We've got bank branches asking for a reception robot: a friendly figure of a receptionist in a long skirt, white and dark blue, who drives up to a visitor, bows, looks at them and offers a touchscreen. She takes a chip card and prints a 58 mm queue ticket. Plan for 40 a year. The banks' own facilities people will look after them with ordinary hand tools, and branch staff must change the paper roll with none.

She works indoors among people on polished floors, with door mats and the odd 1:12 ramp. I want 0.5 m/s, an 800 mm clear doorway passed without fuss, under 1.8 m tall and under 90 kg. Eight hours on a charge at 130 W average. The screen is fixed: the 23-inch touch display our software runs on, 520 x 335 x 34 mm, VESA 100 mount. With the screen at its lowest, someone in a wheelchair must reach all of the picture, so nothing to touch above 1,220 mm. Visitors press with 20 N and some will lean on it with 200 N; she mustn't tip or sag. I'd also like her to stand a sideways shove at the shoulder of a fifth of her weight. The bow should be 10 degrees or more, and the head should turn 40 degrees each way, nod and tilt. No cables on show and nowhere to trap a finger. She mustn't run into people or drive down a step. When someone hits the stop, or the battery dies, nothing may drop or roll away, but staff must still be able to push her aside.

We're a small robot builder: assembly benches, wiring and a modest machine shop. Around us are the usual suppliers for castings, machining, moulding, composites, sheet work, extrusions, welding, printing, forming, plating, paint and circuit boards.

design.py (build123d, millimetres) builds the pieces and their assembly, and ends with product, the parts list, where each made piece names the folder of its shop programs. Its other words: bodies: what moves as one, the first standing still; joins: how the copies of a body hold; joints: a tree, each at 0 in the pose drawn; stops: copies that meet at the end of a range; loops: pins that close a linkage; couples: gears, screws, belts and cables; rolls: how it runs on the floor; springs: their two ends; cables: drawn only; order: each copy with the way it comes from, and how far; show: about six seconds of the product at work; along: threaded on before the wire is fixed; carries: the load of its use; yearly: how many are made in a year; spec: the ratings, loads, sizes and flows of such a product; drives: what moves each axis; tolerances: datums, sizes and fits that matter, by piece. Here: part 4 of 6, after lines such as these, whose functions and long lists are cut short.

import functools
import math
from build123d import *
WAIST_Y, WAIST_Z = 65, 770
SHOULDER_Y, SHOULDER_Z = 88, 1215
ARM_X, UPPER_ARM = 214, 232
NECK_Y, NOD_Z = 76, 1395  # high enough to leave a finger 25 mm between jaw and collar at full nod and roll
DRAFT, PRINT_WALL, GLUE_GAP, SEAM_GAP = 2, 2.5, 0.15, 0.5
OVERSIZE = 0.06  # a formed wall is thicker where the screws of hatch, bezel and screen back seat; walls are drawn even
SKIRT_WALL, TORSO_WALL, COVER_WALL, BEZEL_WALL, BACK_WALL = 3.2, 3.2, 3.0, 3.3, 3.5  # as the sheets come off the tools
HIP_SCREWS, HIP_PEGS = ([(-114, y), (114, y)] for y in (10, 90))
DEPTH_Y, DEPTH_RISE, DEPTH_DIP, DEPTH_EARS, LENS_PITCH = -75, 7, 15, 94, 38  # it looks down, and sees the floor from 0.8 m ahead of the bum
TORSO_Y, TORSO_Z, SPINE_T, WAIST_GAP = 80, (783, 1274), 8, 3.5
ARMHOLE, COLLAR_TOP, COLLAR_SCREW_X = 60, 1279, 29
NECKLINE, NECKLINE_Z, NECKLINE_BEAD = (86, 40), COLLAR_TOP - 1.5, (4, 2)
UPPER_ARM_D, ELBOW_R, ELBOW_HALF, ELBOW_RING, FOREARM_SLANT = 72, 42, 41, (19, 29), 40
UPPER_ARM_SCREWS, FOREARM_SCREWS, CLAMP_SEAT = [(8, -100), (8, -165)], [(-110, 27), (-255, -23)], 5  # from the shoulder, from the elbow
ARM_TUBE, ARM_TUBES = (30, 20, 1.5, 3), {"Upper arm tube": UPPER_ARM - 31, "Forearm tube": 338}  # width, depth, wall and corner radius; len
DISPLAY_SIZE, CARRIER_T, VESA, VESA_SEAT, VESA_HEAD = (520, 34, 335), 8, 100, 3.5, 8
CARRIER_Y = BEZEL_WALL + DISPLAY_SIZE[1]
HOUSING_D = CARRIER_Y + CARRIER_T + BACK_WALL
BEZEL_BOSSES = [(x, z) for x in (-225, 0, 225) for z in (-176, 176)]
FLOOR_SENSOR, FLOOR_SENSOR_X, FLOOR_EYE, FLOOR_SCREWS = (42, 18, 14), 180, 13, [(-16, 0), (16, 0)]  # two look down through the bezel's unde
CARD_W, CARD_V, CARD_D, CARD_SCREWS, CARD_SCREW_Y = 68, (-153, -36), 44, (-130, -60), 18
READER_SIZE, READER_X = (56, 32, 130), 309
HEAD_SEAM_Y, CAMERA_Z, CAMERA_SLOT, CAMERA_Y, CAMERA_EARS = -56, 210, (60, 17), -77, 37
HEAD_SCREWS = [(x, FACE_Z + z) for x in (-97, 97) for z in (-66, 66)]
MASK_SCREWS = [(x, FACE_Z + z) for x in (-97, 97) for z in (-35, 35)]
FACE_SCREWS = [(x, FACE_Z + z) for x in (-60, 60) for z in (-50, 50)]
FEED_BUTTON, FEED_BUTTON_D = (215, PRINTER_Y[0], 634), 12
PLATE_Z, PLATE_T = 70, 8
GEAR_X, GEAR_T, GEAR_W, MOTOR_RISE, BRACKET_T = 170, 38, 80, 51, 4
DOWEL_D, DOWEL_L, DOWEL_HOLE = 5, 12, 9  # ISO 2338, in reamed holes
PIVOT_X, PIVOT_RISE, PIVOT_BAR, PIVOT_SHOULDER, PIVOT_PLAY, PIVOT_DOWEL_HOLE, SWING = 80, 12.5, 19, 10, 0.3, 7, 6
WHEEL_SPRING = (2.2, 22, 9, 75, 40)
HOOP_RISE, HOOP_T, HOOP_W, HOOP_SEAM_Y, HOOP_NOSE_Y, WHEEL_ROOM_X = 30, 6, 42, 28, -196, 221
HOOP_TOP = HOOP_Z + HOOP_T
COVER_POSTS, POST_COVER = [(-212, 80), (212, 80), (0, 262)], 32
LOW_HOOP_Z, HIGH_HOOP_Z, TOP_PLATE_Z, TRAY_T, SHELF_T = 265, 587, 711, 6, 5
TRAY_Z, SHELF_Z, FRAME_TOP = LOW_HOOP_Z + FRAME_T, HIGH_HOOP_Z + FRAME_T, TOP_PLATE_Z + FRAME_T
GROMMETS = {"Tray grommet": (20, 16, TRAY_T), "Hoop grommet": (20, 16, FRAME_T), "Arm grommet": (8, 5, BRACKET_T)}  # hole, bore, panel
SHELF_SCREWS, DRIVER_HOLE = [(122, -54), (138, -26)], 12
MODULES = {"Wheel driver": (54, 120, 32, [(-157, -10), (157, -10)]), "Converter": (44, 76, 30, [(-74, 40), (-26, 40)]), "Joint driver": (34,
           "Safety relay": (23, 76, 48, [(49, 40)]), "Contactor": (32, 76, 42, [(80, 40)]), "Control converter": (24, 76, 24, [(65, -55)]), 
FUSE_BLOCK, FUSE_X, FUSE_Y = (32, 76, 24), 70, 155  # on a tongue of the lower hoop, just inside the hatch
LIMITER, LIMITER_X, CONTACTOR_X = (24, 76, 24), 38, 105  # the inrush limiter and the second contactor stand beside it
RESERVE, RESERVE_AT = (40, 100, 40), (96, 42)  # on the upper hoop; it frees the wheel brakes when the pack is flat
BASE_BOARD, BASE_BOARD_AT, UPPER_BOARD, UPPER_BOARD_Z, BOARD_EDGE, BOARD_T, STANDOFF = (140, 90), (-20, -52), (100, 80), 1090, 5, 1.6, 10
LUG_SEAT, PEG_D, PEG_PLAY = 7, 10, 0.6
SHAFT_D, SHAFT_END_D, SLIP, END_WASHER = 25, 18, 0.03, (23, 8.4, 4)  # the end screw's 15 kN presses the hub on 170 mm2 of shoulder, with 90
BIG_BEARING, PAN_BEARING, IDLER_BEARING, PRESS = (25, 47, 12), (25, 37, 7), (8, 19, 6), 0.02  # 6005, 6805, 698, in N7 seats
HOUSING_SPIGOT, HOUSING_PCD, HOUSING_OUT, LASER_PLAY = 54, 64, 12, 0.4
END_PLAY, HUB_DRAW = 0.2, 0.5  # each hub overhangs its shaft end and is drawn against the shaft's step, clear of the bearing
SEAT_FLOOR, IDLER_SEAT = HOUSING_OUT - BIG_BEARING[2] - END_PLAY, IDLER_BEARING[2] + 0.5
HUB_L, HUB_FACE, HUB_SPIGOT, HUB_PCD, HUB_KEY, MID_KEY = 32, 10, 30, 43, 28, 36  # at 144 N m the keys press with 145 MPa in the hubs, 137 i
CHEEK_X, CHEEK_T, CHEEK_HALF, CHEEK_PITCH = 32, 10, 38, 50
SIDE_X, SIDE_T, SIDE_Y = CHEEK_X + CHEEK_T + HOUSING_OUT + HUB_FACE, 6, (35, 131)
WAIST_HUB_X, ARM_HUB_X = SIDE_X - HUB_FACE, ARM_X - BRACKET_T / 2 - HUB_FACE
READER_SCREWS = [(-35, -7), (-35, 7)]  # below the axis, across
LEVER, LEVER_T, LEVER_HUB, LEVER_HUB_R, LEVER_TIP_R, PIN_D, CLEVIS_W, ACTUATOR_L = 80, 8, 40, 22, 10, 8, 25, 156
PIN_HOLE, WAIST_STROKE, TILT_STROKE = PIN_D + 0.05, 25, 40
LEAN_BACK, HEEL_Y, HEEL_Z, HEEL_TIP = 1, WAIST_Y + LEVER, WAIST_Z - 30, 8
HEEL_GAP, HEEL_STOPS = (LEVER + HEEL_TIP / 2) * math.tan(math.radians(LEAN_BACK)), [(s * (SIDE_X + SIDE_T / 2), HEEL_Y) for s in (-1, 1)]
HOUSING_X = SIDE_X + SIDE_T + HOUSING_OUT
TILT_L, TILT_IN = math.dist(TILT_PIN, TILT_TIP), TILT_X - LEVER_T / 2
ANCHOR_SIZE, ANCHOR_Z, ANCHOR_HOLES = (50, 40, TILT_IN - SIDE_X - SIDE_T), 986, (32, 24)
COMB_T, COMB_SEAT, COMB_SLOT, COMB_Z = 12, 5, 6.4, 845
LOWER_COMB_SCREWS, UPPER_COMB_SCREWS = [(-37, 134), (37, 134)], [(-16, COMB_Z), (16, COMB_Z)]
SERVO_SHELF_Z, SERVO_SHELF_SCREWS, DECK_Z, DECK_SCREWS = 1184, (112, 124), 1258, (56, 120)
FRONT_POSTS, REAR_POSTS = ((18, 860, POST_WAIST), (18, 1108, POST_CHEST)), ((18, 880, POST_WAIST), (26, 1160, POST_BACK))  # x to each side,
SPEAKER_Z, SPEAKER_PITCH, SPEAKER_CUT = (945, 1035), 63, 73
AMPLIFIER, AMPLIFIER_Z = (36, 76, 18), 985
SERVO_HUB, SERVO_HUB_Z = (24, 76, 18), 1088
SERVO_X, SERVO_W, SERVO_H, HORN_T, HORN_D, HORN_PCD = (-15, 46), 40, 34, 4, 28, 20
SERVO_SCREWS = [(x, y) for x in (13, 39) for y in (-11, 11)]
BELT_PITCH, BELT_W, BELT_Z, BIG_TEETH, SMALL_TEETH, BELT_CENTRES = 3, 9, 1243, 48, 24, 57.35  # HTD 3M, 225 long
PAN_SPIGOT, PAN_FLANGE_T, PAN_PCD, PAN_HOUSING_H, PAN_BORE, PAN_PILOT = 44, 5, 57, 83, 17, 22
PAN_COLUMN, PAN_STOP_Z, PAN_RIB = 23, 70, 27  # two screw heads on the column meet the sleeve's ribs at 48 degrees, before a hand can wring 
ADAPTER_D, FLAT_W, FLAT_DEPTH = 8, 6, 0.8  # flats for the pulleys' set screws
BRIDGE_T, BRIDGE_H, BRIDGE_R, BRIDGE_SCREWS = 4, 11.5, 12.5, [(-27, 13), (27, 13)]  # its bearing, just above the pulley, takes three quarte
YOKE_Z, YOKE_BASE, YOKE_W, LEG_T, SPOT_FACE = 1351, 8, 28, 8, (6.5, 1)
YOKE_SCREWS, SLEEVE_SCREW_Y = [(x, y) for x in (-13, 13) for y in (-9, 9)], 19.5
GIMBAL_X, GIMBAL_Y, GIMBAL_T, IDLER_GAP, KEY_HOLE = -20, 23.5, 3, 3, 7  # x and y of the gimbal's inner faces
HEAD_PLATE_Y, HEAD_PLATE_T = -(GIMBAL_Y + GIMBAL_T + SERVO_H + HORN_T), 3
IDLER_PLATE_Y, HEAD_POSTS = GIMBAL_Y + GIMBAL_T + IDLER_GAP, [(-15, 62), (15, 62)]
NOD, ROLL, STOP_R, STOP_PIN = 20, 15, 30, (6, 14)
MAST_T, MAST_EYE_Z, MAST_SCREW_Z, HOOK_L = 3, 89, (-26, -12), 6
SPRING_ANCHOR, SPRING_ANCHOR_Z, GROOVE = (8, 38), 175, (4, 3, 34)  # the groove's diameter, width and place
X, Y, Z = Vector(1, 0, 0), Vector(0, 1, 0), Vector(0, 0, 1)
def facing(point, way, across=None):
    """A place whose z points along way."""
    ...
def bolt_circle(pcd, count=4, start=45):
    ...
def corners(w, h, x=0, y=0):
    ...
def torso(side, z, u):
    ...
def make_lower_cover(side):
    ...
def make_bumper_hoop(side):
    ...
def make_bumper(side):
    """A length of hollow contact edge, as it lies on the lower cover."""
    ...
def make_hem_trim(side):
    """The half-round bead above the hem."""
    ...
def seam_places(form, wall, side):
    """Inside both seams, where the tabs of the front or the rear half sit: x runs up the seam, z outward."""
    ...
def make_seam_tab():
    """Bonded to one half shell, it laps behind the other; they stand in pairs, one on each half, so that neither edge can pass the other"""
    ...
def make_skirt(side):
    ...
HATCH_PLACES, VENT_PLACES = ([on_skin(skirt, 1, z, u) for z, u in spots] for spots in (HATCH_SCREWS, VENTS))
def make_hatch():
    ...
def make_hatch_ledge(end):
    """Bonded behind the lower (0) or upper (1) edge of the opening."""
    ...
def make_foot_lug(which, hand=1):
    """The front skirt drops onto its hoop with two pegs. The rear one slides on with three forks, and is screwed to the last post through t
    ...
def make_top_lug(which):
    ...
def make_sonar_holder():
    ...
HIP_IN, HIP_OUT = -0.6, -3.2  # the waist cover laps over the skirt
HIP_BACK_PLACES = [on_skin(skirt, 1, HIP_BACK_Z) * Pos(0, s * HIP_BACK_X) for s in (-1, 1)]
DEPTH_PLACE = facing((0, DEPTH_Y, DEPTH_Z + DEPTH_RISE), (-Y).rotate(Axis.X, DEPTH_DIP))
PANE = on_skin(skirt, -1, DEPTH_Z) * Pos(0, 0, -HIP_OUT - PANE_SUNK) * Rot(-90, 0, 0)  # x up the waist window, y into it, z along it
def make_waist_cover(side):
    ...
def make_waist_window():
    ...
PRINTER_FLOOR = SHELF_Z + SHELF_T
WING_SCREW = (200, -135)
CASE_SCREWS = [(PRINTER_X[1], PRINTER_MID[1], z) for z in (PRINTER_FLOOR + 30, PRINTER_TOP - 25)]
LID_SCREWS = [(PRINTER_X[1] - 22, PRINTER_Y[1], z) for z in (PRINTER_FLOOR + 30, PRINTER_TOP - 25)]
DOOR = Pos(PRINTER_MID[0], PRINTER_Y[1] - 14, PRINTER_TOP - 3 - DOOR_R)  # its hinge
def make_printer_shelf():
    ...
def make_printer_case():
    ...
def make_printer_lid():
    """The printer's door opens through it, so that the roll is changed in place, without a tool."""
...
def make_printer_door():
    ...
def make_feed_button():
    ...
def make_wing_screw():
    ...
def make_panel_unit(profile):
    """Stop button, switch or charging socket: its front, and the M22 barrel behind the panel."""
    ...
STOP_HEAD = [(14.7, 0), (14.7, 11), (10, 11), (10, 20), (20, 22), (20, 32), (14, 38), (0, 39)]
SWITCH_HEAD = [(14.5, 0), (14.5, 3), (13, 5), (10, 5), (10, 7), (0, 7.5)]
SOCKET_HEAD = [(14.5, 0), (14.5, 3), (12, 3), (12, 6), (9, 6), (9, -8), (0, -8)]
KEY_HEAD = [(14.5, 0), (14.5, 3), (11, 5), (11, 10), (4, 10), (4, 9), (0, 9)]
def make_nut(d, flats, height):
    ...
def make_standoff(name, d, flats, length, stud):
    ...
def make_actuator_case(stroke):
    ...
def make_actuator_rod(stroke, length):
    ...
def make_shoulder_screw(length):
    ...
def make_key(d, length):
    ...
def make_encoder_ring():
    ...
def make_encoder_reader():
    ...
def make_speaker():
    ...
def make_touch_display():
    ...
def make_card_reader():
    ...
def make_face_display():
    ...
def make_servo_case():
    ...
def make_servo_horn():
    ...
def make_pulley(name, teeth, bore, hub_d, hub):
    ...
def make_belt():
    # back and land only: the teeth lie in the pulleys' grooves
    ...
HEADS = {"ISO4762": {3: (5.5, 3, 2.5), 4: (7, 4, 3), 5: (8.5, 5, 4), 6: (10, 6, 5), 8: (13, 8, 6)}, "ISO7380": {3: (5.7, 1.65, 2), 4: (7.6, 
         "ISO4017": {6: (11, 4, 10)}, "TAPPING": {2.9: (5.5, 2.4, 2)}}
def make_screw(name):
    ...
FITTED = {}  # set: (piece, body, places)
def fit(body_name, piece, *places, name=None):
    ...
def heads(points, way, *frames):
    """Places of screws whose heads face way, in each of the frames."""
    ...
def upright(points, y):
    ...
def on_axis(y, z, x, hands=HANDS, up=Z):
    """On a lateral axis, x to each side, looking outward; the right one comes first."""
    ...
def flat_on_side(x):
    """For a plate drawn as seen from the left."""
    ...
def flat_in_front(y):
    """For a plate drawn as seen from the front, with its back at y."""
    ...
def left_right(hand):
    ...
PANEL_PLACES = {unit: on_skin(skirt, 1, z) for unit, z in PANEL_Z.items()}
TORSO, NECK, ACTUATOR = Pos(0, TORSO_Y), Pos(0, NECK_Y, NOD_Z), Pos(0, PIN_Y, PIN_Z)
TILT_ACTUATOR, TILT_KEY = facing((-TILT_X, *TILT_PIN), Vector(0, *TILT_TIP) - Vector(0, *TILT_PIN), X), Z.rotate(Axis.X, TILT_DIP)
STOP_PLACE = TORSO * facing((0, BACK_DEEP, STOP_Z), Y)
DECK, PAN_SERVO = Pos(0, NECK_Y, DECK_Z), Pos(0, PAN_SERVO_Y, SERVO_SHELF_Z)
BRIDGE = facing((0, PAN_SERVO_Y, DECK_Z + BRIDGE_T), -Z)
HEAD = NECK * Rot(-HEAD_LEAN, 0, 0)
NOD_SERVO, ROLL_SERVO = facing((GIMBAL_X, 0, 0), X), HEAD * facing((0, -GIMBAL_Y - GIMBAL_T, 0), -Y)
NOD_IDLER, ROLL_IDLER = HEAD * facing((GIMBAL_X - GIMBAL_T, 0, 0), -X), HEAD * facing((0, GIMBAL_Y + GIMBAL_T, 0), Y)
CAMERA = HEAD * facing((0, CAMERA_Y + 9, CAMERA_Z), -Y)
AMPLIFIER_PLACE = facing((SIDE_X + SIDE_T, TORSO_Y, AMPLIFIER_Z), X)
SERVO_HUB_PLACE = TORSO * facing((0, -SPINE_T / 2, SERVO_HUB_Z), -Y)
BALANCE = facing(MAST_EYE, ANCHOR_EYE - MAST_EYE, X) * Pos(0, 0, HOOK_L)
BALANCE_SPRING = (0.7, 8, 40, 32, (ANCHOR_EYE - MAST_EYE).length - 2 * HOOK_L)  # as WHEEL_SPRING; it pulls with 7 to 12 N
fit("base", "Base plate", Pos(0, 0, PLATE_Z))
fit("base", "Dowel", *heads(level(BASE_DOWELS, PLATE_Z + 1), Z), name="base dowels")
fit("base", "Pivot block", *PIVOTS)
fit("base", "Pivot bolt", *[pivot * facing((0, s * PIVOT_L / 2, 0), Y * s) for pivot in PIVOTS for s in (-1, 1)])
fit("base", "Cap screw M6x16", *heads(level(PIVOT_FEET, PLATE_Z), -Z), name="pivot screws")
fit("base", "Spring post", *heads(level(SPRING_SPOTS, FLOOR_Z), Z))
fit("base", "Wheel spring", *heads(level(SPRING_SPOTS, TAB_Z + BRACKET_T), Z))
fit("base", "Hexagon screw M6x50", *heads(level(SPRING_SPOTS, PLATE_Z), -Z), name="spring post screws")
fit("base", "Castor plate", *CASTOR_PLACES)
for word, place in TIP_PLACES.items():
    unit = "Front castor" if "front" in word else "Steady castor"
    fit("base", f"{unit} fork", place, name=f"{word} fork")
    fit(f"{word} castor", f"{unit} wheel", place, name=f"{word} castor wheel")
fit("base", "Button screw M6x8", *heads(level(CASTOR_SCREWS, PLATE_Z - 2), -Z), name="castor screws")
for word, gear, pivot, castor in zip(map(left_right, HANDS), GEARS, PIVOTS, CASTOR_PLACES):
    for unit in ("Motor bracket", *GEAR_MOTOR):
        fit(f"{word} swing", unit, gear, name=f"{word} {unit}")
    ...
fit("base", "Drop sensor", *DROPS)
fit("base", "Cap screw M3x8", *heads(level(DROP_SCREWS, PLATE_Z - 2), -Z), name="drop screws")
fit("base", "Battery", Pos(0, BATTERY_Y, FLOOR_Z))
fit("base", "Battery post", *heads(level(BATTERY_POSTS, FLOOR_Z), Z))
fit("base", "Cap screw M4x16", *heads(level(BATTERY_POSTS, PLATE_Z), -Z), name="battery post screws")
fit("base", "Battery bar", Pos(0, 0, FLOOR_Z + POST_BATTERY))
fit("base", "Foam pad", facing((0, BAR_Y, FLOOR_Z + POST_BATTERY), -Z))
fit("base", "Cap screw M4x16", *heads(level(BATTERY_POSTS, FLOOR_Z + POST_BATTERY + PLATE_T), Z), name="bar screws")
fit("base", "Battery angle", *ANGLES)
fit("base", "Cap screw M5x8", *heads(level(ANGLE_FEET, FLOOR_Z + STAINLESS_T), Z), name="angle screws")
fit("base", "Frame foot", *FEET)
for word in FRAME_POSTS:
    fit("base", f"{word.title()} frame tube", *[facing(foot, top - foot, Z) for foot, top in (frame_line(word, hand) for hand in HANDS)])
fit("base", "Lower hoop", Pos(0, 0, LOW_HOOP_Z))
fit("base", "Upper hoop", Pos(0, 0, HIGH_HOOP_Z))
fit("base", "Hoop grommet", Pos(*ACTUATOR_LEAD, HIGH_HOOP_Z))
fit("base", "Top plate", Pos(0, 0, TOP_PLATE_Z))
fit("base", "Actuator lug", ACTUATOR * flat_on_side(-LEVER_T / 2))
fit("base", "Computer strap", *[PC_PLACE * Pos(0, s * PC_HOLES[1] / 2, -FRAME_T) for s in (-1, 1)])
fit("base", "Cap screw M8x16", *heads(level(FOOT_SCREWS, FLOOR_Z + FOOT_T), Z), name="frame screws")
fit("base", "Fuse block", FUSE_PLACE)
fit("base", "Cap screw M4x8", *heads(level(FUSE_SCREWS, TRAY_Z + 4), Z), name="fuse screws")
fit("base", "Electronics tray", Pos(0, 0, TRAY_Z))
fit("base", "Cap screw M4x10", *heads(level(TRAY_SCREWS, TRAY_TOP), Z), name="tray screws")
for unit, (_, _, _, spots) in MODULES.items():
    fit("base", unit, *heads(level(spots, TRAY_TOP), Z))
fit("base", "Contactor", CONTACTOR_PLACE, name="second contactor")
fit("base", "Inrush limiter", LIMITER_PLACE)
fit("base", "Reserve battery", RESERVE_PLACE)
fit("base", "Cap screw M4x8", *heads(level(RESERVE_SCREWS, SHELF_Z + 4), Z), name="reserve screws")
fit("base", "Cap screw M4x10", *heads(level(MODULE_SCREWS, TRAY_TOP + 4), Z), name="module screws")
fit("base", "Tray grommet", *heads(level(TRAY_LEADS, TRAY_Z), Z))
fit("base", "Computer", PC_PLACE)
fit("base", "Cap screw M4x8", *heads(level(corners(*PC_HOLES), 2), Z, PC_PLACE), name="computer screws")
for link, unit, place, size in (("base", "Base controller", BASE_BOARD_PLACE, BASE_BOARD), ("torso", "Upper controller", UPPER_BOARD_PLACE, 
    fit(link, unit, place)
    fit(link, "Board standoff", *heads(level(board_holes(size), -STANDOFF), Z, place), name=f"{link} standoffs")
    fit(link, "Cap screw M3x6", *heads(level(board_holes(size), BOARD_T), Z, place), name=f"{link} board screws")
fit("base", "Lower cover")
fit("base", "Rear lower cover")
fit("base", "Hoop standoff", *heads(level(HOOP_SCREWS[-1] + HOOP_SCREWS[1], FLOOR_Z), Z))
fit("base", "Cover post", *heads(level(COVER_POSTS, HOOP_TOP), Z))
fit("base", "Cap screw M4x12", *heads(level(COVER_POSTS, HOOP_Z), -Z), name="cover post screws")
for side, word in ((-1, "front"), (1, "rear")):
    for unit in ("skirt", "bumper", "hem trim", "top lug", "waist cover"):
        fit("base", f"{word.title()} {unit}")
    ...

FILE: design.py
fit("base", "Cap screw M4x16", facing((*COVER_POSTS[2], HOOP_TOP + POST_COVER + LUG_SEAT), Z), name="rear lug screw")
for unit in ("Right front lug", "Left front lug", "Right side lug", "Rear lug", "Left side lug", "Hatch", "Lower hatch ledge", "Upper hatch ledge", "Ticket printer", "Printer case", "Printer lid"):
    fit("base", unit)
fit("base", "Waist window", PANE)
fit("base", "Feed button", facing(FEED_BUTTON, -Y))
fit("printer door", "Printer door", DOOR)
fit("base", "Insert M4", *[place * Pos(0, 0, -SKIRT_WALL - 0.3) for place in HATCH_PLACES], name="hatch inserts")
fit("base", "Button screw M4x10", *heads([(0, 0, 2 * OVERSIZE)], Z, *HATCH_PLACES), name="hatch screws")
for unit, place in PANEL_PLACES.items():
    fit("base", unit, place)
fit("base", "Panel nut", *heads([(0, 0, -SKIRT_WALL)], -Z, *PANEL_PLACES.values()), name="skirt nuts")
fit("base", "Cap screw M4x10", *heads(level(HIP_SCREWS, FRAME_TOP + 5), Z), name="waist cover screws")
fit("base", "Insert M4", *heads([(0, 0, -HIP_IN - GLUE_GAP)], Z, *HIP_BACK_PLACES), name="top lug inserts")
fit("base", "Button screw M4x10", *heads([(0, 0, -HIP_OUT)], Z, *HIP_BACK_PLACES), name="rear waist cover screws")
fit("base", "Depth sensor", DEPTH_PLACE)
fit("base", "Tapping screw 2.9x9.5", *heads([(0, s * DEPTH_EARS, -2) for s in HANDS], -Z, DEPTH_PLACE), name="depth screws")
fit("base", "Printer shelf", Pos(0, 0, SHELF_Z))
fit("base", "Cap screw M5x10", *heads(level(SHELF_SCREWS, PRINTER_FLOOR), Z), name="shelf screws")
fit("base", "Wing screw", facing((*WING_SCREW, SHELF_Z), -Z, Y))
fit("base", "Button screw M3x6", *heads(CASE_SCREWS, X), *heads(LID_SCREWS, Y), name="printer screws")
# waist and shoulder joints
JOINT_FRAMES = {"waist": ("base", "torso", WAIST_Y, WAIST_Z, CHEEK_X, CHEEK_T, WAIST_HUB_X, SIDE_T, LEVER_T / 2, Z),
                "shoulder": ("torso", "arms", SHOULDER_Y, SHOULDER_Z, SIDE_X, SIDE_T, ARM_HUB_X, BRACKET_T, -TILT_IN, TILT_KEY)}
for word, (fixed, moving, y, z, wall_x, wall_t, hub_x, carried_t, lever_x, keyed) in JOINT_FRAMES.items():
    shaft_place, encoder_place = facing((0, y, z), X, keyed), facing((wall_x, y, z), -X)
    lever_place, hub_places = facing((lever_x, y, z), -X, keyed), on_axis(y, z, hub_x, up=keyed)
    seats = on_axis(y, z, wall_x + wall_t + SEAT_FLOOR)
    key_places = [shaft_place * Pos(floor, 0, middle) for middle, _, _, floor in shaft_keyways(f"{word.title()} shaft")]
    fit(fixed, "Bearing housing", *on_axis(y, z, wall_x + wall_t), name=f"{word} housings")
    fit(fixed, "Joint bearing outer ring", *seats, name=f"{word} outer rings")
    fit(moving, "Joint bearing inner ring", *seats, name=f"{word} inner rings")
    fit(moving, f"{word.title()} shaft", shaft_place)
    fit(moving, "Hub key", *key_places[:2], name=f"{word} hub keys")
    fit(moving, "Drive key", key_places[2], name=f"{word} drive key")
    fit(moving, "Waist lever", lever_place, name=f"{word} lever")
    fit(moving, "Set screw M6x10", lever_place * facing((0, (SHAFT_D - SLIP) / 2 + 10, LEVER_HUB / 2), Y), name=f"{word} lever screw")
    fit(moving, "Hub", *hub_places, name=f"{word} hubs")
    fit(moving, "Dowel", *heads(level(hub_dowels(turn=90), 2), Z, *hub_places), name=f"{word} hub dowels")
    fit(moving, "Cap screw M5x12", *heads(level(bolt_circle(HUB_PCD), HUB_FACE + carried_t), Z, *hub_places), name=f"{word} hub screws")
    fit(moving, "Shaft washer", *on_axis(y, z, hub_x + HUB_L), name=f"{word} washers")
    fit(moving, "Cap screw M8x16", *on_axis(y, z, hub_x + HUB_L + END_WASHER[2]), name=f"{word} end screws")
    fit(moving, "Encoder ring", encoder_place, name=f"{word} ring")
    fit(moving, "Set screw M4x6", encoder_place * facing((0, (SHAFT_D - SLIP) / 2 + 6, 14), Y), name=f"{word} ring screw")
    fit(fixed, "Encoder reader", encoder_place, name=f"{word} reader")
    fit(fixed, "Cap screw M3x16", *heads(level(READER_SCREWS, 11), Z, encoder_place), name=f"{word} reader screws")
fit("base", "Waist cheek", *[Pos(0, WAIST_Y, WAIST_Z) * flat_on_side(x) for x in (-CHEEK_X - CHEEK_T, CHEEK_X)])
fit("base", "Dowel", *heads(level(CHEEK_DOWELS, TOP_PLATE_Z + DOWEL_L), -Z), name="cheek dowels")
fit("base", "Cap screw M6x16", *heads(level(CHEEK_SCREWS, TOP_PLATE_Z), -Z), name="cheek screws")
fit("base", "Cap screw M5x30", *heads(bolt_circle(HOUSING_PCD), Z, *on_axis(WAIST_Y, WAIST_Z, WAIST_HUB_X)), name="waist housing screws")
fit("base", "Nut M5", *heads(bolt_circle(HOUSING_PCD), -Z, *on_axis(WAIST_Y, WAIST_Z, CHEEK_X)), name="waist nuts")
for link, unit, place, length, out in (("actuator", "Actuator", ACTUATOR, ACTUATOR_L, 1), ("tilt actuator", "Tilt actuator", TILT_ACTUATOR, TILT_L, -1)):
    for end, part, z in ((link, "case", 0), (f"{link} rod", "rod", length)):
        fit(end, f"{unit} {part}", place)
        fit(end, "Clevis bolt", place * facing((-out * CLEVIS_W / 2, 0, z), X * out), name=f"{end} bolt")
        fit(end, "Lock nut M6", place * facing((-out * CLEVIS_W / 2, 0, z), X * -out), name=f"{end} nut")
fit("torso", "Tilt block", Pos(0, TORSO_Y, ANCHOR_Z) * flat_on_side(-TILT_IN))
fit("torso", "Tilt lug", flat_on_side(-TILT_IN - LEVER_T))
fit("torso", "Cap screw M6x50", *heads([(-TILT_IN - LEVER_T, *p) for p in ANCHOR_SCREWS], -X), name="anchor screws")
fit("torso", "Lock nut M6", *heads([(-SIDE_X, *p) for p in ANCHOR_SCREWS], X), name="anchor nuts")
fit("torso", "Cap screw M5x25", *heads(bolt_circle(HOUSING_PCD), Z, *on_axis(SHOULDER_Y, SHOULDER_Z, HOUSING_X)), name="shoulder housing screws")
fit("torso", "Nut M5", *heads(bolt_circle(HOUSING_PCD), -Z, *on_axis(SHOULDER_Y, SHOULDER_Z, SIDE_X)), name="shoulder nuts")
fit("base", "Cap screw M5x25", *heads(level(HEEL_STOPS, HEEL_Z - HEEL_GAP - HEADS["ISO4762"][5][1]), Z), name="heel stops")
fit("base", "Nut M5", *heads(level(HEEL_STOPS, FRAME_TOP), Z), name="heel stop nuts")
for unit, x in (("Short spacer", -ARM_HUB_X), ("Lever spacer", -TILT_IN), ("Long spacer", HOUSING_X)):
    fit("arms", unit, facing((x, SHOULDER_Y, SHOULDER_Z), X))
# torso
fit("torso", "Side plate", flat_on_side(-SIDE_X - SIDE_T), flat_on_side(SIDE_X))
fit("torso", "Spine plate", flat_in_front(TORSO_Y + SPINE_T / 2))
fit("base", "Lower comb", Pos(0, 0, FRAME_TOP))
fit("base", "Cap screw M4x10", *heads(level(LOWER_COMB_SCREWS, FRAME_TOP + COMB_SEAT), Z), name="lower comb screws")
fit("torso", "Upper comb", Pos(0, 0, COMB_Z))
fit("torso", "Cap screw M4x10", *heads(upright(UPPER_COMB_SCREWS, SPINE_T / 2 + COMB_SEAT), Y, TORSO), name="upper comb screws")
fit("torso", "Servo shelf", Pos(0, 0, SERVO_SHELF_Z - SPINE_T))
fit("torso", "Neck deck", Pos(0, 0, DECK_Z - SPINE_T))
fit("torso", "Cap screw M4x16", *[facing((hand * (SIDE_X + SIDE_T), y, z), X * hand) for hand in HANDS for y, z in CROSS_SCREWS], name="cross screws")
fit("torso", "Speaker", *heads([(0, -SPINE_T / 2, z) for z in SPEAKER_Z], -Y, TORSO))
fit("torso", "Cap screw M3x8", *heads(upright(SPEAKER_SCREWS, -SPINE_T / 2 - 2), -Y, TORSO), name="speaker screws")
fit("torso", "Amplifier", AMPLIFIER_PLACE)
fit("torso", "Cap screw M4x10", *heads(level(module_screws(AMPLIFIER[1]), 4), Z, AMPLIFIER_PLACE), name="amplifier screws")
fit("torso", "Servo hub", SERVO_HUB_PLACE)
fit("torso", "Cap screw M4x10", *heads(level(module_screws(SERVO_HUB[1]), 4), Z, SERVO_HUB_PLACE), name="servo hub screws")

for side, word, rows in ((-1, "front", FRONT_POSTS), (1, "rear", REAR_POSTS)):
    fit("torso", f"{word.title()} torso shell", TORSO)
    fit("torso", "Seam tab", *[TORSO * place for place in seam_places(torso, TORSO_WALL, side)], name=f"{word} torso tabs")
    for x, z, length in rows:
        unit, pair = next(name for name, size in POSTS.items() if size == length), [(-x, z), (x, z)]
        fit("torso", unit, *heads(upright(pair, side * SPINE_T / 2), Y * side, TORSO), name=f"{word} {unit}")
    fit("torso", "Cap screw M4x16", *heads([(x, -side * SPINE_T / 2, z) for out, z, _ in rows for x in (-out, out)], Y * -side, TORSO), name=f"{word} post screws")
    fit("torso", "Button screw M4x12", *heads([(x, side * (SPINE_T / 2 + length + TORSO_WALL), z) for out, z, length in rows for x in (-out, out)], Y * side, TORSO), name=f"{word} shell screws")
fit("torso", "Stop button", STOP_PLACE)
fit("torso", "Panel nut", STOP_PLACE * facing((0, 0, -TORSO_WALL), -Z), name="stop nut")
SOCKETS = {word: [f"{left_right(hand).title()} {word} shoulder socket" for hand in HANDS] for word in ("front", "rear")}
for unit in ("Collar", *SOCKETS["front"], *SOCKETS["rear"]):
    fit("torso", unit, TORSO)
fit("torso", "Neckline bead", TORSO * Pos(0, 0, NECKLINE_Z))
fit("torso", "Cap screw M3x16", *heads([(s * COLLAR_SCREW_X, 0, PAN_FLANGE_T + 12) for s in HANDS], Z, DECK), name="collar screws")
# arms and screen
SHOULDERS = on_axis(SHOULDER_Y, SHOULDER_Z, 0)
for unit in ("Shoulder back", "Shoulder light ring", "Shoulder cap"):
    fit("arms", unit, *SHOULDERS)
fit("arms", "Arm grommet", *on_axis(SHOULDER_Y + LIGHT_LEAD, SHOULDER_Z, ARM_IN))
fit("arms", "Shoulder LED ring", *heads([(0, 0, ARM_OUT + WEB_T)], Z, *SHOULDERS))
fit("arms", "Tapping screw 2.9x16", *heads(level(BALL_SCREWS, ARM_OUT + WEB_T), Z, *SHOULDERS), name="ball screws")
fit("arms", "Tapping screw 2.9x16", *heads([(hand * (ARM_X + x), SHOULDER_Y + CLAMP_SEAT, SHOULDER_Z + z) for hand in HANDS for x, z in UPPER_ARM_SCREWS], Y), name="upper arm screws")
for hand in HANDS:
    for unit in ("arm bracket", "upper arm front cover", "upper arm rear cover"):
        fit("arms", f"{left_right(hand).title()} {unit}", Pos(hand * ARM_X, SHOULDER_Y, SHOULDER_Z))
    for word in ("outer", "inner"):
        fit("arms", f"{left_right(hand).title()} forearm {word} cover", Pos(hand * ARM_X, 0) * ELBOW * Rot(-FOREARM_SLANT, 0, 0))
fit("arms", "Tapping screw 2.9x16", *[ELBOW * facing((hand * (ARM_X - CLAMP_SEAT), y, z), X * -hand) for hand in HANDS for y, z in FOREARM_SCREWS], name="forearm screws")
for unit, way, inward in zip(ARM_TUBES, (Z, -Y), (-Y, Z)):
    fit("arms", unit, *[ELBOW * facing((hand * (ARM_IN - ARM_TUBE[1] / 2), 0, 0), way, inward) for hand in HANDS])
fit("arms", "Elbow ring", *on_axis(SHOULDER_Y, SHOULDER_Z - UPPER_ARM, ARM_X + ELBOW_HALF - 1))
for unit in ("Screen bezel", "Screen back", "Touch display", "Card case", "Card reader"):
    fit("arms", unit, SCREEN)
fit("arms", "Screen carrier", SCREEN * flat_in_front(CARRIER_Y + CARRIER_T))
fit("arms", "Bezel boss", *heads(upright(BEZEL_BOSSES, BEZEL_WALL), Y, SCREEN))
fit("arms", "Insert M4", *heads(upright(BEZEL_BOSSES, HOUSING_D - BACK_WALL), Y, SCREEN), name="bezel inserts")
fit("arms", "Cap screw M4x10", *heads(upright(corners(VESA, VESA), CARRIER_Y + VESA_SEAT), Y, SCREEN), name="display screws")
fit("arms", "Button screw M4x10", *heads(upright(BEZEL_BOSSES + BACK_SCREWS, HOUSING_D + OVERSIZE), Y, SCREEN), name="screen back screws")
fit("arms", "Cap screw M6x10", *heads(upright(WRIST_SCREWS, CARRIER_Y + CARRIER_T + BRACKET_T), Y, SCREEN), name="wrist screws")
fit("arms", "Insert M3", *[SCREEN * place * Pos(0, 0, -0.1) for place in CARD_PLACES], name="card case inserts")
fit("arms", "Cap screw M3x8", *[SCREEN * place * Pos(0, 0, BEZEL_WALL) for place in CARD_PLACES], name="card case screws")
fit("arms", "Button screw M3x10", *heads([(READER_X, CARD_D, v) for v in CARD_SCREWS], Y, SCREEN), name="card reader screws")
fit("arms", "Floor sensor", *[SCREEN * place * Pos(0, 0, BEZEL_WALL) for place in FLOOR_PLACES])
fit("arms", "Button screw M3x8", *heads(level(FLOOR_SCREWS, -2 * OVERSIZE), -Z, *[SCREEN * place for place in FLOOR_PLACES]), name="floor sensor screws")
# neck
PAN_SEATS = [DECK * Pos(0, 0, z - PAN_BEARING[2]) for z in (0, PAN_HOUSING_H)]
fit("torso", "Pan housing", DECK)
fit("torso", "Cap screw M4x12", *heads(level(bolt_circle(PAN_PCD), PAN_FLANGE_T), Z, DECK), name="pan housing screws")
fit("torso", "Cap screw M4x6", *[DECK * facing((0, s * PAN_COLUMN, PAN_STOP_Z), Y * s) for s in (-1, 1)], name="pan stops")
fit("torso", "Pan bearing outer ring", *PAN_SEATS)
fit("neck", "Pan bearing inner ring", *PAN_SEATS)
fit("neck", "Pan shaft", DECK)
fit("neck", "Pan pulley", Pos(0, NECK_Y, BELT_Z))
fit("neck", "Set screw M4x6", facing((FLATS["Pan shaft"][0] + 6, NECK_Y, BELT_Z), X), name="pan pulley screw")
fit("torso", "Pan belt", Pos(0, NECK_Y, BELT_Z))
fit("torso", "Servo case", PAN_SERVO, name="pan servo")
fit("torso", "Servo washer", *heads(level(SERVO_SCREWS, -SPINE_T), -Z, PAN_SERVO))
fit("torso", "Cap screw M3x12", *heads(level(SERVO_SCREWS, -SPINE_T - 0.8), -Z, PAN_SERVO), name="pan servo screws")
fit("pan drive", "Servo horn", PAN_SERVO, name="pan horn")
fit("pan drive", "Pulley adapter", Pos(0, PAN_SERVO_Y, ADAPTER_Z))
fit("pan drive", "Cap screw M3x6", *heads(level(bolt_circle(HORN_PCD), SERVO_H + HORN_T + 3), Z, PAN_SERVO), name="adapter screws")
fit("pan drive", "Servo pulley", Pos(0, PAN_SERVO_Y, BELT_Z))
fit("pan drive", "Set screw M4x6", facing((FLATS["Pulley adapter"][0] + 6, PAN_SERVO_Y, BELT_Z - PULLEY_END - PULLEY_HUB / 2), X), name="servo pulley screw")
fit("torso", "Pulley bridge", BRIDGE)
fit("torso", "Washer M4", *heads(BRIDGE_SCREWS, -Z, BRIDGE), name="bridge washers")
fit("torso", "Cap screw M4x12", *heads(level(BRIDGE_SCREWS, -0.8), -Z, BRIDGE), name="bridge screws")
for link, word in (("torso", "outer"), ("pan drive", "inner")):
    fit(link, f"Idler bearing {word} ring", BRIDGE * Pos(0, 0, BRIDGE_H - IDLER_BEARING[2]), name=f"pulley {word} ring")
fit("neck", "Yoke", NECK)
fit("neck", "Cap screw M3x12", *heads(level(YOKE_SCREWS, PAN_TOP + YOKE_BASE - SPOT_FACE[1]), Z, DECK), name="yoke screws")
fit("neck", "Neck sleeve", NECK)
fit("neck", "Cap screw M3x8", *heads([(0, s * SLEEVE_SCREW_Y, PAN_TOP + WEB_T) for s in (-1, 1)], Z, DECK), name="sleeve screws")
fit("neck", "Servo horn", NECK * NOD_SERVO, name="nod horn")
fit("neck", "Cap screw M3x12", *heads(level(bolt_circle(HORN_PCD), SERVO_H + HORN_T + LEG_T), Z, NECK * NOD_SERVO), name="nod horn screws")
fit("neck", "Stop pin", NECK * facing((GIMBAL_X - END_PLAY, 0, STOP_R), -X), name="nod stop")
fit("neck", "Balance mast", NECK * flat_in_front(YOKE_W / 2 + MAST_T))
fit("neck", "Cap screw M3x8", *heads(upright(MAST_SCREWS, YOKE_W / 2 + MAST_T), Y, NECK), name="mast screws")
fit("neck", "Balance spring", BALANCE)
fit("gimbal", "Gimbal", HEAD)
for word, servo, idler, link, bolt in (("nod", HEAD * NOD_SERVO, NOD_IDLER, "neck", "Cap screw M4x20"), ("roll", ROLL_SERVO, ROLL_IDLER, "head", "Cap screw M4x16")):
    fit("gimbal", "Servo case", servo, name=f"{word} servo")
    fit("gimbal", "Button screw M3x8", *heads(level(SERVO_SCREWS, -GIMBAL_T), -Z, servo), name=f"{word} servo screws")
    fit("gimbal", "Idler pin", idler, name=f"{word} pin")
    fit("gimbal", "Idler bearing inner ring", idler * Pos(0, 0, IDLER_REACH - IDLER_BEARING[2]), name=f"{word} inner ring")
    fit(link, "Idler bearing outer ring", idler * Pos(0, 0, IDLER_REACH - IDLER_BEARING[2]), name=f"{word} outer ring")
    fit("gimbal", "Washer M4", idler * Pos(0, 0, IDLER_REACH), name=f"{word} washer")
    fit("gimbal", bolt, idler * Pos(0, 0, IDLER_REACH + 0.8), name=f"{word} pin screw")
# head
fit("head", "Servo horn", ROLL_SERVO, name="roll horn")
fit("head", "Head carrier", HEAD * flat_in_front(HEAD_PLATE_Y))
fit("head", "Cap screw M3x6", *heads(upright(bolt_circle(HORN_PCD), FACE_BACK), -Y, HEAD), name="roll horn screws")
fit("head", "Back post", *heads(upright(HEAD_POSTS, HEAD_PLATE_Y), Y, HEAD), name="head posts")
fit("head", "Button screw M4x12", *heads(upright([*HEAD_POSTS, (0, SPRING_ANCHOR_Z)], FACE_BACK), -Y, HEAD), name="head post screws")
fit("head", "Idler plate", HEAD * facing((0, IDLER_PLATE_Y, 0), Y, -X))
fit("head", "Cap screw M4x16", *heads(upright(HEAD_POSTS, IDLER_PLATE_Y + LEG_T), Y, HEAD), name="idler plate screws")
fit("head", "Stop pin", HEAD * facing((0, GIMBAL_Y + END_PLAY, STOP_R), Y), name="roll stop")
fit("head", "Spring anchor", HEAD * facing((0, HEAD_PLATE_Y, SPRING_ANCHOR_Z), Y))
for unit in ("Face display", "Head front shell", "Head rear shell", "Face window", "Face bead"):
    fit("head", unit, HEAD)
fit("head", "Cap screw M3x8", *heads(upright(FACE_SCREWS, HEAD_PLATE_Y), Y, HEAD), name="face screws")
fit("head", "Insert M3", *heads(upright(MASK_SCREWS, FACE_BACK) + upright(HEAD_SCREWS, HEAD_SEAM_Y), Y, HEAD))
fit("head", "Cap screw M3x8", *heads(upright(MASK_SCREWS, HEAD_PLATE_Y), Y, HEAD), name="mask screws")
fit("head", "Cap screw M3x10", *heads(upright(HEAD_SCREWS, HEAD_SEAM_Y + 4), Y, HEAD), name="head screws")
fit("head", "Camera window", HEAD * facing((0, CAMERA_Y, CAMERA_Z), -Y, X))
fit("head", "Camera", CAMERA)
fit("head", "Tapping screw 2.9x9.5", *heads([(0, s * CAMERA_EARS, -1.6) for s in HANDS], -Z, CAMERA), name="camera screws")
for unit, z in (("Ear ring", 0), ("Ear LED ring", 2), ("Ear diffuser", 10)):
    fit("head", unit, *[HEAD * ear * Pos(0, 0, z) for ear in EARS])
fit("head", "Tapping screw 2.9x9.5", *heads(level(EAR_SCREWS, -WEB_T), -Z, *[HEAD * ear for ear in EARS]), name="ear screws")


def copies(piece, shape):
    return [place * shape for name, _, places in FITTED.values() if name == piece for place in places]


def screws(piece):
    return copies(piece, make_screw(piece))


if __name__ == "__main__":
    assembly = Compound(children=[
        *copies("Base plate", make_base_plate()),  # Base plate
        *copies("Dowel", make_dowel(DOWEL_D, DOWEL_L)),  # Dowel
        *copies("Stop pin", make_dowel(*STOP_PIN)),  # Stop pin
        *copies("Pivot block", make_pivot_block()),  # Pivot block
        *copies("Pivot bolt", make_shoulder_screw(PIVOT_SHOULDER)),  # Pivot bolt
        *copies("Pivot bush", make_pivot_bush()),  # Pivot bush
        *copies("Spring post", make_spring_post()),  # Spring post
        *copies("Wheel spring", make_spring(*WHEEL_SPRING)),  # Wheel spring
        *copies("Motor bracket", make_motor_bracket()),  # Motor bracket
        *copies("Wheel gearhead", make_wheel_gearhead()),  # Wheel gearhead
        *copies("Wheel motor", make_wheel_motor()),  # Wheel motor
        *copies("Wheel brake", make_motor_can(1, 56)),  # Wheel brake
        *copies("Wheel encoder", make_motor_can(2, 44)),  # Wheel encoder
        *copies("Castor plate", make_castor_plate()),  # Castor plate
        *copies("Wheel axle", make_wheel_axle()),  # Wheel axle
        *copies("Wheel centre", make_wheel_centre()),  # Wheel centre
        *copies("Tyre", make_tyre()),  # Tyre
        *copies("Wheel washer", make_ring(18, 6.4, 1.6)),  # Wheel washer
        *copies("Castor fork", make_castor_fork()),  # Castor fork
        *copies("Castor wheel", make_castor_wheel()),  # Castor wheel
        *copies("Cover post", make_post("Cover post")),  # Cover post
        *copies("Front castor fork", make_fixed_fork()),  # Front castor fork
        *copies("Front castor wheel", make_castor_wheel(TIP_AXLE)),  # Front castor wheel
        *copies("Steady castor fork", make_fixed_fork()),  # Steady castor fork
        *copies("Steady castor wheel", make_castor_wheel(TIP_AXLE)),  # Steady castor wheel
        *copies("Drop sensor", make_drop_sensor()),  # Drop sensor
        *copies("Battery", make_battery()),  # Battery
        *copies("Battery post", make_post("Battery post")),  # Battery post
        *copies("Battery bar", make_battery_bar()),  # Battery bar
        *copies("Foam pad", make_foam_pad()),  # Foam pad
        *copies("Battery angle", make_battery_angle()),  # Battery angle
        *copies("Frame foot", make_frame_foot()),  # Frame foot
        *copies("Front frame tube", make_frame_tube("front")),  # Front frame tube
        *copies("Rear frame tube", make_frame_tube("rear")),  # Rear frame tube
        *copies("Lower hoop", make_lower_hoop()),  # Lower hoop
        *copies("Upper hoop", make_upper_hoop()),  # Upper hoop
        *copies("Hoop grommet", make_grommet(*GROMMETS["Hoop grommet"])),  # Hoop grommet
        *copies("Top plate", make_top_plate()),  # Top plate
        *copies("Actuator lug", make_actuator_lug()),  # Actuator lug
        *copies("Fuse block", make_module(*FUSE_BLOCK)),  # Fuse block
        *copies("Reserve battery", make_module(*RESERVE)),  # Reserve battery
        *copies("Electronics tray", make_electronics_tray()),  # Electronics tray
        *copies("Wheel driver", make_module(*MODULES["Wheel driver"][:3])),  # Wheel driver
        *copies("Converter", make_module(*MODULES["Converter"][:3])),  # Converter
        *copies("Joint driver", make_module(*MODULES["Joint driver"][:3])),  # Joint driver
        *copies("Safety relay", make_module(*MODULES["Safety relay"][:3])),  # Safety relay
        *copies("Contactor", make_module(*MODULES["Contactor"][:3])),  # Contactor
        *copies("Inrush limiter", make_module(*LIMITER)),  # Inrush limiter
        *copies("Control converter", make_module(*MODULES["Control converter"][:3])),  # Control converter
        *copies("Drive fuse block", make_module(*MODULES["Drive fuse block"][:3])),  # Drive fuse block
        *copies("Tray grommet", make_grommet(*GROMMETS["Tray grommet"])),  # Tray grommet
        *copies("Computer strap", make_computer_strap()),  # Computer strap
        *copies("Computer", make_computer()),  # Computer
        *copies("Base controller", make_board(BASE_BOARD)),  # Base controller
        *copies("Board standoff", make_standoff("Board standoff", 3, 5.5, STANDOFF, 6)),  # Board standoff
        *copies("Upper controller", make_board(UPPER_BOARD)),  # Upper controller
        *copies("Lower cover", make_lower_cover(-1)),  # Lower cover
        *copies("Rear lower cover", make_lower_cover(1)),  # Rear lower cover
        *copies("Front bumper hoop", make_bumper_hoop(-1)),  # Front bumper hoop
        *copies("Rear bumper hoop", make_bumper_hoop(1)),  # Rear bumper hoop
        *copies("Hoop standoff", make_standoff("Hoop standoff", 6, 10, HOOP_RISE, PLATE_T)),  # Hoop standoff
        *copies("Front hem trim", make_hem_trim(-1)),  # Front hem trim
        *copies("Rear hem trim", make_hem_trim(1)),  # Rear hem trim
        *copies("Seam tab", make_seam_tab()),  # Seam tab
        *copies("Front skirt", make_skirt(-1)),  # Front skirt
        *copies("Front bumper", make_bumper(-1)),  # Front bumper
        *copies("Front top lug", make_top_lug("front")),  # Front top lug
        *copies("Front waist cover", make_waist_cover(-1)),  # Front waist cover
        *copies("Sonar holder", make_sonar_holder()),  # Sonar holder
        *copies("Sonar", make_sonar()),  # Sonar
        *copies("Rear skirt", make_skirt(1)),  # Rear skirt
        *copies("Rear bumper", make_bumper(1)),  # Rear bumper
        *copies("Rear top lug", make_top_lug("rear")),  # Rear top lug
        *copies("Rear waist cover", make_waist_cover(1)),  # Rear waist cover
        *copies("Right front lug", make_foot_lug("front", -1)),  # Right front lug

        *copies("Left front lug", make_foot_lug("front", 1)),  # Left front lug
        *copies("Right side lug", make_foot_lug("side", -1)),  # Right side lug
        *copies("Rear lug", make_foot_lug("rear")),  # Rear lug
        *copies("Left side lug", make_foot_lug("side", 1)),  # Left side lug
        *copies("Hatch", make_hatch()),  # Hatch
        *copies("Lower hatch ledge", make_hatch_ledge(0)),  # Lower hatch ledge
        *copies("Upper hatch ledge", make_hatch_ledge(1)),  # Upper hatch ledge
        *copies("Waist window", make_waist_window()),  # Waist window
        *copies("Ticket printer", make_ticket_printer()),  # Ticket printer
        *copies("Printer door", make_printer_door()),  # Printer door
        *copies("Feed button", make_feed_button()),  # Feed button
        *copies("Printer case", make_printer_case()),  # Printer case
        *copies("Printer lid", make_printer_lid()),  # Printer lid
        *copies("Insert M4", make_ring(5, 4, -6)),  # Insert M4
        *copies("Main switch", make_panel_unit(SWITCH_HEAD)),  # Main switch
        *copies("Charging socket", make_panel_unit(SOCKET_HEAD)),  # Charging socket
        *copies("Reset button", make_panel_unit(SWITCH_HEAD)),  # Reset button
        *copies("Brake switch", make_panel_unit(KEY_HEAD)),  # Brake switch
        *copies("Panel nut", make_nut(22, 27, 5)),  # Panel nut
        *copies("Depth sensor", make_depth_sensor()),  # Depth sensor
        *copies("Printer shelf", make_printer_shelf()),  # Printer shelf
        *copies("Wing screw", make_wing_screw()),  # Wing screw
        *copies("Bearing housing", make_bearing_housing()),  # Bearing housing
        *copies("Joint bearing outer ring", make_bearing_ring(BIG_BEARING, 32, outer=True)),  # Joint bearing outer ring
        *copies("Joint bearing inner ring", make_bearing_ring(BIG_BEARING, 32, outer=False)),  # Joint bearing inner ring
        *copies("Waist shaft", make_shaft("Waist shaft")),  # Waist shaft
        *copies("Hub key", make_key(SHAFT_END_D, HUB_KEY)),  # Hub key
        *copies("Drive key", make_key(SHAFT_D, MID_KEY)),  # Drive key
        *copies("Hub", make_hub()),  # Hub
        *copies("Shaft washer", make_ring(*END_WASHER)),  # Shaft washer
        *copies("Encoder ring", make_encoder_ring()),  # Encoder ring
        *copies("Encoder reader", make_encoder_reader()),  # Encoder reader
        *copies("Shoulder shaft", make_shaft("Shoulder shaft")),  # Shoulder shaft
        *copies("Waist cheek", make_waist_cheek()),  # Waist cheek
        *copies("Nut M5", make_nut(5, 8, 4.7)),  # Nut M5
        *copies("Waist lever", make_waist_lever()),  # Waist lever
        *copies("Actuator case", make_actuator_case(WAIST_STROKE)),  # Actuator case
        *copies("Clevis bolt", make_shoulder_screw(CLEVIS_W)),  # Clevis bolt
        *copies("Lock nut M6", make_nut(6, 10, 7)),  # Lock nut M6
        *copies("Actuator rod", make_actuator_rod(WAIST_STROKE, ACTUATOR_L)),  # Actuator rod
        *copies("Tilt actuator case", make_actuator_case(TILT_STROKE)),  # Tilt actuator case
        *copies("Tilt actuator rod", make_actuator_rod(TILT_STROKE, TILT_L)),  # Tilt actuator rod
        *copies("Tilt lug", make_tilt_lug()),  # Tilt lug
        *copies("Tilt block", make_tilt_block()),  # Tilt block
        *copies("Lever spacer", make_spacer("Lever spacer")),  # Lever spacer
        *copies("Short spacer", make_spacer("Short spacer")),  # Short spacer
        *copies("Long spacer", make_spacer("Long spacer")),  # Long spacer
        *copies("Side plate", make_side_plate()),  # Side plate
        *copies("Spine plate", make_spine_plate()),  # Spine plate
        *copies("Lower comb", make_lower_comb()),  # Lower comb
        *copies("Upper comb", make_upper_comb()),  # Upper comb
        *copies("Servo shelf", make_servo_shelf()),  # Servo shelf
        *copies("Neck deck", make_neck_deck()),  # Neck deck
        *copies("Speaker", make_speaker()),  # Speaker
        *copies("Amplifier", make_module(*AMPLIFIER)),  # Amplifier
        *copies("Servo hub", make_module(*SERVO_HUB)),  # Servo hub
        *copies("Front torso shell", make_torso_shell(-1)),  # Front torso shell
        *copies("Waist post", make_post("Waist post")),  # Waist post
        *copies("Chest post", make_post("Chest post")),  # Chest post
        *copies("Rear torso shell", make_torso_shell(1)),  # Rear torso shell
        *copies("Back post", make_post("Back post")),  # Back post
        *copies("Stop button", make_panel_unit(STOP_HEAD)),  # Stop button
        *copies("Collar", make_collar()),  # Collar
        *copies("Neckline bead", make_neckline_bead()),  # Neckline bead
        *copies("Right front shoulder socket", make_shoulder_socket(-1, -1)),  # Right front shoulder socket
        *copies("Left front shoulder socket", make_shoulder_socket(-1, 1)),  # Left front shoulder socket
        *copies("Right rear shoulder socket", make_shoulder_socket(1, -1)),  # Right rear shoulder socket
        *copies("Left rear shoulder socket", make_shoulder_socket(1, 1)),  # Left rear shoulder socket
        *copies("Shoulder back", make_shoulder_back()),  # Shoulder back
        *copies("Shoulder light ring", make_shoulder_light_ring()),  # Shoulder light ring
        *copies("Shoulder cap", make_shoulder_cap()),  # Shoulder cap
        *copies("Arm grommet", make_grommet(*GROMMETS["Arm grommet"])),  # Arm grommet
        *copies("Shoulder LED ring", make_ring(95, 84, 2.5)),  # Shoulder LED ring
        *copies("Right arm bracket", make_arm_bracket(-1)),  # Right arm bracket
        *copies("Right upper arm front cover", make_upper_arm_cover(-1, -1)),  # Right upper arm front cover
        *copies("Right upper arm rear cover", make_upper_arm_cover(1, -1)),  # Right upper arm rear cover
        *copies("Right forearm outer cover", make_forearm_cover(1, -1)),  # Right forearm outer cover
        *copies("Right forearm inner cover", make_forearm_cover(-1, -1)),  # Right forearm inner cover
        *copies("Left arm bracket", make_arm_bracket(1)),  # Left arm bracket
        *copies("Left upper arm front cover", make_upper_arm_cover(-1, 1)),  # Left upper arm front cover
        *copies("Left upper arm rear cover", make_upper_arm_cover(1, 1)),  # Left upper arm rear cover
        *copies("Left forearm outer cover", make_forearm_cover(1, 1)),  # Left forearm outer cover
        *copies("Left forearm inner cover", make_forearm_cover(-1, 1)),  # Left forearm inner cover
        *copies("Upper arm tube", make_arm_tube("Upper arm tube")),  # Upper arm tube
        *copies("Forearm tube", make_arm_tube("Forearm tube")),  # Forearm tube
        *copies("Elbow ring", make_elbow_ring()),  # Elbow ring
        *copies("Screen bezel", make_screen_bezel()),  # Screen bezel
        *copies("Screen back", make_screen_back()),  # Screen back
        *copies("Touch display", make_touch_display()),  # Touch display
        *copies("Card case", make_card_case()),  # Card case
        *copies("Card reader", make_card_reader()),  # Card reader
        *copies("Floor sensor", make_floor_sensor()),  # Floor sensor
        *copies("Screen carrier", make_screen_carrier()),  # Screen carrier
        *copies("Bezel boss", make_bezel_boss()),  # Bezel boss
        *copies("Insert M3", make_ring(4, 3, -6)),  # Insert M3
        *copies("Pan housing", make_pan_housing()),  # Pan housing
        *copies("Pan bearing outer ring", make_bearing_ring(PAN_BEARING, 28.8, outer=True)),  # Pan bearing outer ring
        *copies("Pan bearing inner ring", make_bearing_ring(PAN_BEARING, 28.8, outer=False)),  # Pan bearing inner ring
        *copies("Pan shaft", make_pan_shaft()),  # Pan shaft
        *copies("Pan pulley", make_pulley("Pan pulley", BIG_TEETH, PAN_BEARING[0], 28, DECK_Z - PAN_BEARING[2] - BELT_Z)),  # Pan pulley
        *copies("Pan belt", make_belt()),  # Pan belt
        *copies("Servo case", make_servo_case()),  # Servo case
        *copies("Servo washer", make_ring(9, 3.2, 0.8)),  # Servo washer
        *copies("Servo horn", make_servo_horn()),  # Servo horn
        *copies("Pulley adapter", make_pulley_adapter()),  # Pulley adapter
        *copies("Servo pulley", make_pulley("Servo pulley", SMALL_TEETH, ADAPTER_D, 16, -PULLEY_END - PULLEY_HUB)),  # Servo pulley
        *copies("Pulley bridge", make_pulley_bridge()),  # Pulley bridge
        *copies("Yoke", make_yoke()),  # Yoke
        *copies("Neck sleeve", make_neck_sleeve()),  # Neck sleeve
        *copies("Gimbal", make_gimbal()),  # Gimbal
        *copies("Idler pin", make_idler_pin()),  # Idler pin
        *copies("Idler bearing inner ring", make_bearing_ring(IDLER_BEARING, 11.5, outer=False)),  # Idler bearing inner ring
        *copies("Idler bearing outer ring", make_bearing_ring(IDLER_BEARING, 11.5, outer=True)),  # Idler bearing outer ring
        *copies("Washer M4", make_ring(9, 4.3, 0.8)),  # Washer M4
        *copies("Head carrier", make_head_carrier()),  # Head carrier
        *copies("Idler plate", make_idler_plate()),  # Idler plate
        *copies("Balance mast", make_balance_mast()),  # Balance mast
        *copies("Spring anchor", make_spring_anchor()),  # Spring anchor
        *copies("Balance spring", make_spring(*BALANCE_SPRING)),  # Balance spring
        *copies("Face display", make_face_display()),  # Face display
        *copies("Head front shell", make_head_front()),  # Head front shell
        *copies("Head rear shell", make_head_rear()),  # Head rear shell
        *copies("Face window", make_face_window()),  # Face window
        *copies("Face bead", make_face_bead()),  # Face bead
        *copies("Camera window", make_camera_window()),  # Camera window
        *copies("Camera", make_camera()),  # Camera
        *copies("Ear ring", make_ear_ring()),  # Ear ring
        *copies("Ear LED ring", make_ring(66, 52, 2.5)),  # Ear LED ring
        *copies("Ear diffuser", make_ear_diffuser()),  # Ear diffuser
        *screws("Button screw M3x10"),  # Button screw M3x10
        *screws("Button screw M3x6"),  # Button screw M3x6
        *screws("Button screw M3x8"),  # Button screw M3x8
        *screws("Button screw M4x10"),  # Button screw M4x10
        *screws("Button screw M4x12"),  # Button screw M4x12
        *screws("Button screw M6x8"),  # Button screw M6x8
        *screws("Cap screw M3x10"),  # Cap screw M3x10
        *screws("Cap screw M3x12"),  # Cap screw M3x12
        *screws("Cap screw M3x16"),  # Cap screw M3x16
        *screws("Cap screw M3x6"),  # Cap screw M3x6
        *screws("Cap screw M3x8"),  # Cap screw M3x8
        *screws("Cap screw M4x10"),  # Cap screw M4x10
        *screws("Cap screw M4x12"),  # Cap screw M4x12
        *screws("Cap screw M4x16"),  # Cap screw M4x16
        *screws("Cap screw M4x20"),  # Cap screw M4x20
        *screws("Cap screw M4x6"),  # Cap screw M4x6
        *screws("Cap screw M4x8"),  # Cap screw M4x8
        *screws("Cap screw M5x10"),  # Cap screw M5x10
        *screws("Cap screw M5x12"),  # Cap screw M5x12
        *screws("Cap screw M5x25"),  # Cap screw M5x25
        *screws("Cap screw M5x30"),  # Cap screw M5x30
        *screws("Cap screw M5x8"),  # Cap screw M5x8
        *screws("Cap screw M6x10"),  # Cap screw M6x10
        *screws("Cap screw M6x16"),  # Cap screw M6x16
        *screws("Cap screw M6x50"),  # Cap screw M6x50
        *screws("Cap screw M8x16"),  # Cap screw M8x16
        *screws("Hexagon screw M6x50"),  # Hexagon screw M6x50
        *screws("Set screw M4x6"),  # Set screw M4x6
        *screws("Set screw M6x10"),  # Set screw M6x10
        *screws("Tapping screw 2.9x16"),  # Tapping screw 2.9x16
        *screws("Tapping screw 2.9x9.5"),  # Tapping screw 2.9x9.5
    ])


# ================================================================ the product
NAMES, PLACE_OF = {}, {}  # the copies of each set, and the place of each copy
for key, (unit, _, spots) in FITTED.items():
    before = sum(name.rpartition("-")[0] == unit for name in PLACE_OF)
    NAMES[key] = [f"{unit}-{before + k + 1}" for k in range(len(spots))]
    PLACE_OF.update(zip(NAMES[key], spots))


def of(*sets):
    """The copies of the sets; (set, hand) is its right or left half."""
    names = []
    for item in sets:
        key, hand = item if isinstance(item, tuple) else (item, 0)
        found = NAMES.get(key, [key])
        names += found if not hand else found[len(found) // 2:] if hand > 0 else found[:len(found) // 2]
    return names


def one(item):
    return of(item)[0]


def made(material, finish, *names):
    return {name: {"folder": name.lower().replace(" ", "_"), "material": material, "finish": finish} for name in names}


def bought(description, *parts):
    """One unit; each part is (name, material, finish, grams)."""
    return {name: {"bought": description, "material": material, "finish": finish, "grams": grams} for name, material, finish, grams in parts}


WHITE, BLUE, BLACK = "white paint", "#101f58 paint", "black paint"
PIECES = {
    **made("ABS", WHITE, "Front skirt", "Rear skirt", "Hatch", "Front torso shell", "Rear torso shell", "Screen bezel", "Screen back"),
    **made("ABS", BLUE, "Lower cover", "Rear lower cover"),
    **made("PA12", WHITE, "Collar", "Card case", "Neck sleeve", "Head front shell", "Head rear shell",
           *[f"{word} {which} cover" for word in ("Right", "Left") for which in ("upper arm front", "upper arm rear", "forearm outer", "forearm inner")]),
    **made("PA12", BLUE, "Front waist cover", "Rear waist cover", *SOCKETS["front"], *SOCKETS["rear"], "Shoulder back", "Shoulder cap", "Ear ring", "Elbow ring", "Neckline bead"),
    **made("PA12", "light grey plastic", "Right front lug", "Left front lug", "Right side lug", "Left side lug", "Rear lug", "Front top lug", "Rear top lug", "Sonar holder",
           "Lower hatch ledge", "Upper hatch ledge", "Bezel boss", "Lower comb", "Upper comb", "Seam tab"),
    **made("resin", "#f1ecfb plastic", "Shoulder light ring", "Ear diffuser"),  # opal
    **made("acrylic", "black plastic", "Waist window"),  # cast infrared filter sheet: black to the eye, clear from 780 nm
    **made("acrylic", "clear", "Face window"),
    **made("acrylic", "#101f58 plastic", "Face bead"),
    **made("acrylic", "black plastic", "Camera window"),

    **made("aluminium 6061-T6", "aluminium", "Waist cheek", "Bearing housing", "Side plate", "Spine plate", "Servo shelf", "Neck deck", "Screen carrier",
           "Pan housing", "Pan shaft", "Pulley adapter", "Yoke", "Head carrier", "Idler plate", "Electronics tray", "Battery bar", *POSTS, *SPACERS,
           "Front bumper hoop", "Rear bumper hoop", "Tilt block", "Pulley bridge"),
    **made("aluminium 7075-T6", "aluminium", "Waist lever"),
    **made("mild steel S235", BLACK, "Frame foot", "Front frame tube", "Rear frame tube", "Lower hoop", "Upper hoop", "Top plate", "Actuator lug", "Computer strap", "Printer shelf"),
    **made("mild steel S235", "zinc steel", "Base plate", "Motor bracket", "Pivot block", "Tilt lug", "Right arm bracket", "Left arm bracket", *ARM_TUBES, "Gimbal"),
    **made("steel DC01", BLUE, "Printer case", "Printer lid"),
    **made("stainless steel 304", "stainless steel", "Battery angle", "Balance mast"),
    **made("stainless steel 303", "stainless steel", "Idler pin", "Spring post", "Spring anchor"),
    **made("spring steel", "steel", "Wheel spring", "Balance spring"),
    **made("steel C45", "blackened steel", "Hub", *SHAFT_ENDS),
    **made("FR4", "green plastic", "Base controller", "Upper controller"),
    **bought("brushless gear motor 24 V 60 W 3.8 A, flat gearbox 50:1, 60 rpm, with spring-applied brake and 500-line encoder",
             ("Wheel gearhead", "aluminium and steel", "aluminium", 1200), ("Wheel motor", "steel", BLACK, 1000), ("Wheel brake", "steel", "zinc steel", 380),
             ("Wheel encoder", "PA6", "black plastic", 60), ("Wheel axle", "steel", "steel", 150)),
    **bought("drive wheel 175 x 32, polyurethane on aluminium, bore 15 with keyway, 120 kg", ("Wheel centre", "aluminium", "aluminium", 480), ("Tyre", "rubber", "dark grey rubber", 270)),
    **bought("swivel castor 70 high, plate 60 x 60, non-marking rubber wheel 50 x 20, 40 kg", ("Castor plate", "zinc steel", "zinc steel", 86), ("Castor fork", "zinc steel", "zinc steel", 93),
             ("Castor wheel", "rubber", "grey", 33)),
    **bought("fixed castor 67 high, plate 54 x 54, nylon wheel 50 x 20, 60 kg", *[(f"{word} castor fork", "zinc steel", "zinc steel", 100) for word in ("Front", "Steady")],
             *[(f"{word} castor wheel", "PA6", "dark grey plastic", 40) for word in ("Front", "Steady")]),
    **bought("flanged plain bush 8 x 10 x 5.5, flange 15, plastic", ("Pivot bush", "PA6", "dark grey plastic", 0.4)),
    **bought("lithium-ion battery pack 25.9 V 50 Ah, with protection board, thermistor and SMBus charge gauge", ("Battery", "ABS", "#2e6fd0 plastic", 10500)),
    **bought("self-adhesive EPDM foam strip 40 x 6, 170 long", ("Foam pad", "foam", "black rubber", 6)),
    **bought("brushless motor driver 18 to 36 V 10 A, with enable input, current limit and monitor, regulated brake output and brake release input", ("Wheel driver", "aluminium", BLACK, 220)),
    **bought("DC-DC converter 18 to 36 V in, 12 V 12.5 A out", ("Converter", "aluminium", "aluminium", 150)),
    **bought("DC-DC converter 18 to 36 V in, 24 V 1 A out", ("Control converter", "aluminium", "aluminium", 60)),
    **bought("two-channel DC motor driver 18 to 36 V 5 A, with enable input and current monitors", ("Joint driver", "aluminium", BLACK, 80)),
    **bought("safety relay 24 V, two channels, monitored reset, contactor feedback loop, and two contact edge inputs with timed muting", ("Safety relay", "PA6", "yellow plastic", 110)),
    **bought("DC contactor 24 V 40 A, with mirror contact", ("Contactor", "PA6", "grey plastic", 130)),
    **bought("DC inrush current limiter 18 to 36 V 40 A", ("Inrush limiter", "aluminium", "aluminium", 60)),
    **bought("four-way fuse block 32 V with negative bus, blade fuses 30 A, 15 A, 10 A and 2 A", ("Fuse block", "PA6", "black plastic", 70)),
    **bought("four-way fuse block 32 V with negative bus, blade fuses 10 A", ("Drive fuse block", "PA6", "black plastic", 70)),
    **bought("back-up battery module 24 V 0.35 Ah, nickel-metal hydride with low self-discharge, 18 to 36 V in, 24 V 1 A out", ("Reserve battery", "PA6", "grey plastic", 260)),
    **bought("bus servo hub 12 V 15 A, three outputs with 5 A fuses", ("Servo hub", "PA6", "black plastic", 30)),
    **bought("fanless kiosk computer 12 V 45 W, with four 12 V powered USB ports", ("Computer", "aluminium", "dark grey paint", 2100)),
    **bought("USB audio amplifier 12 V, 2 x 10 W", ("Amplifier", "aluminium", BLACK, 60)),
    **bought("loudspeaker 3 inch with square frame, 4 ohm, 10 W", ("Speaker", "steel", BLACK, 200)),
    **bought("ultrasonic range sensor 5 V 15 mA, 40 kHz, 3 m", ("Sonar", "FR4", "dark grey plastic", 10)),
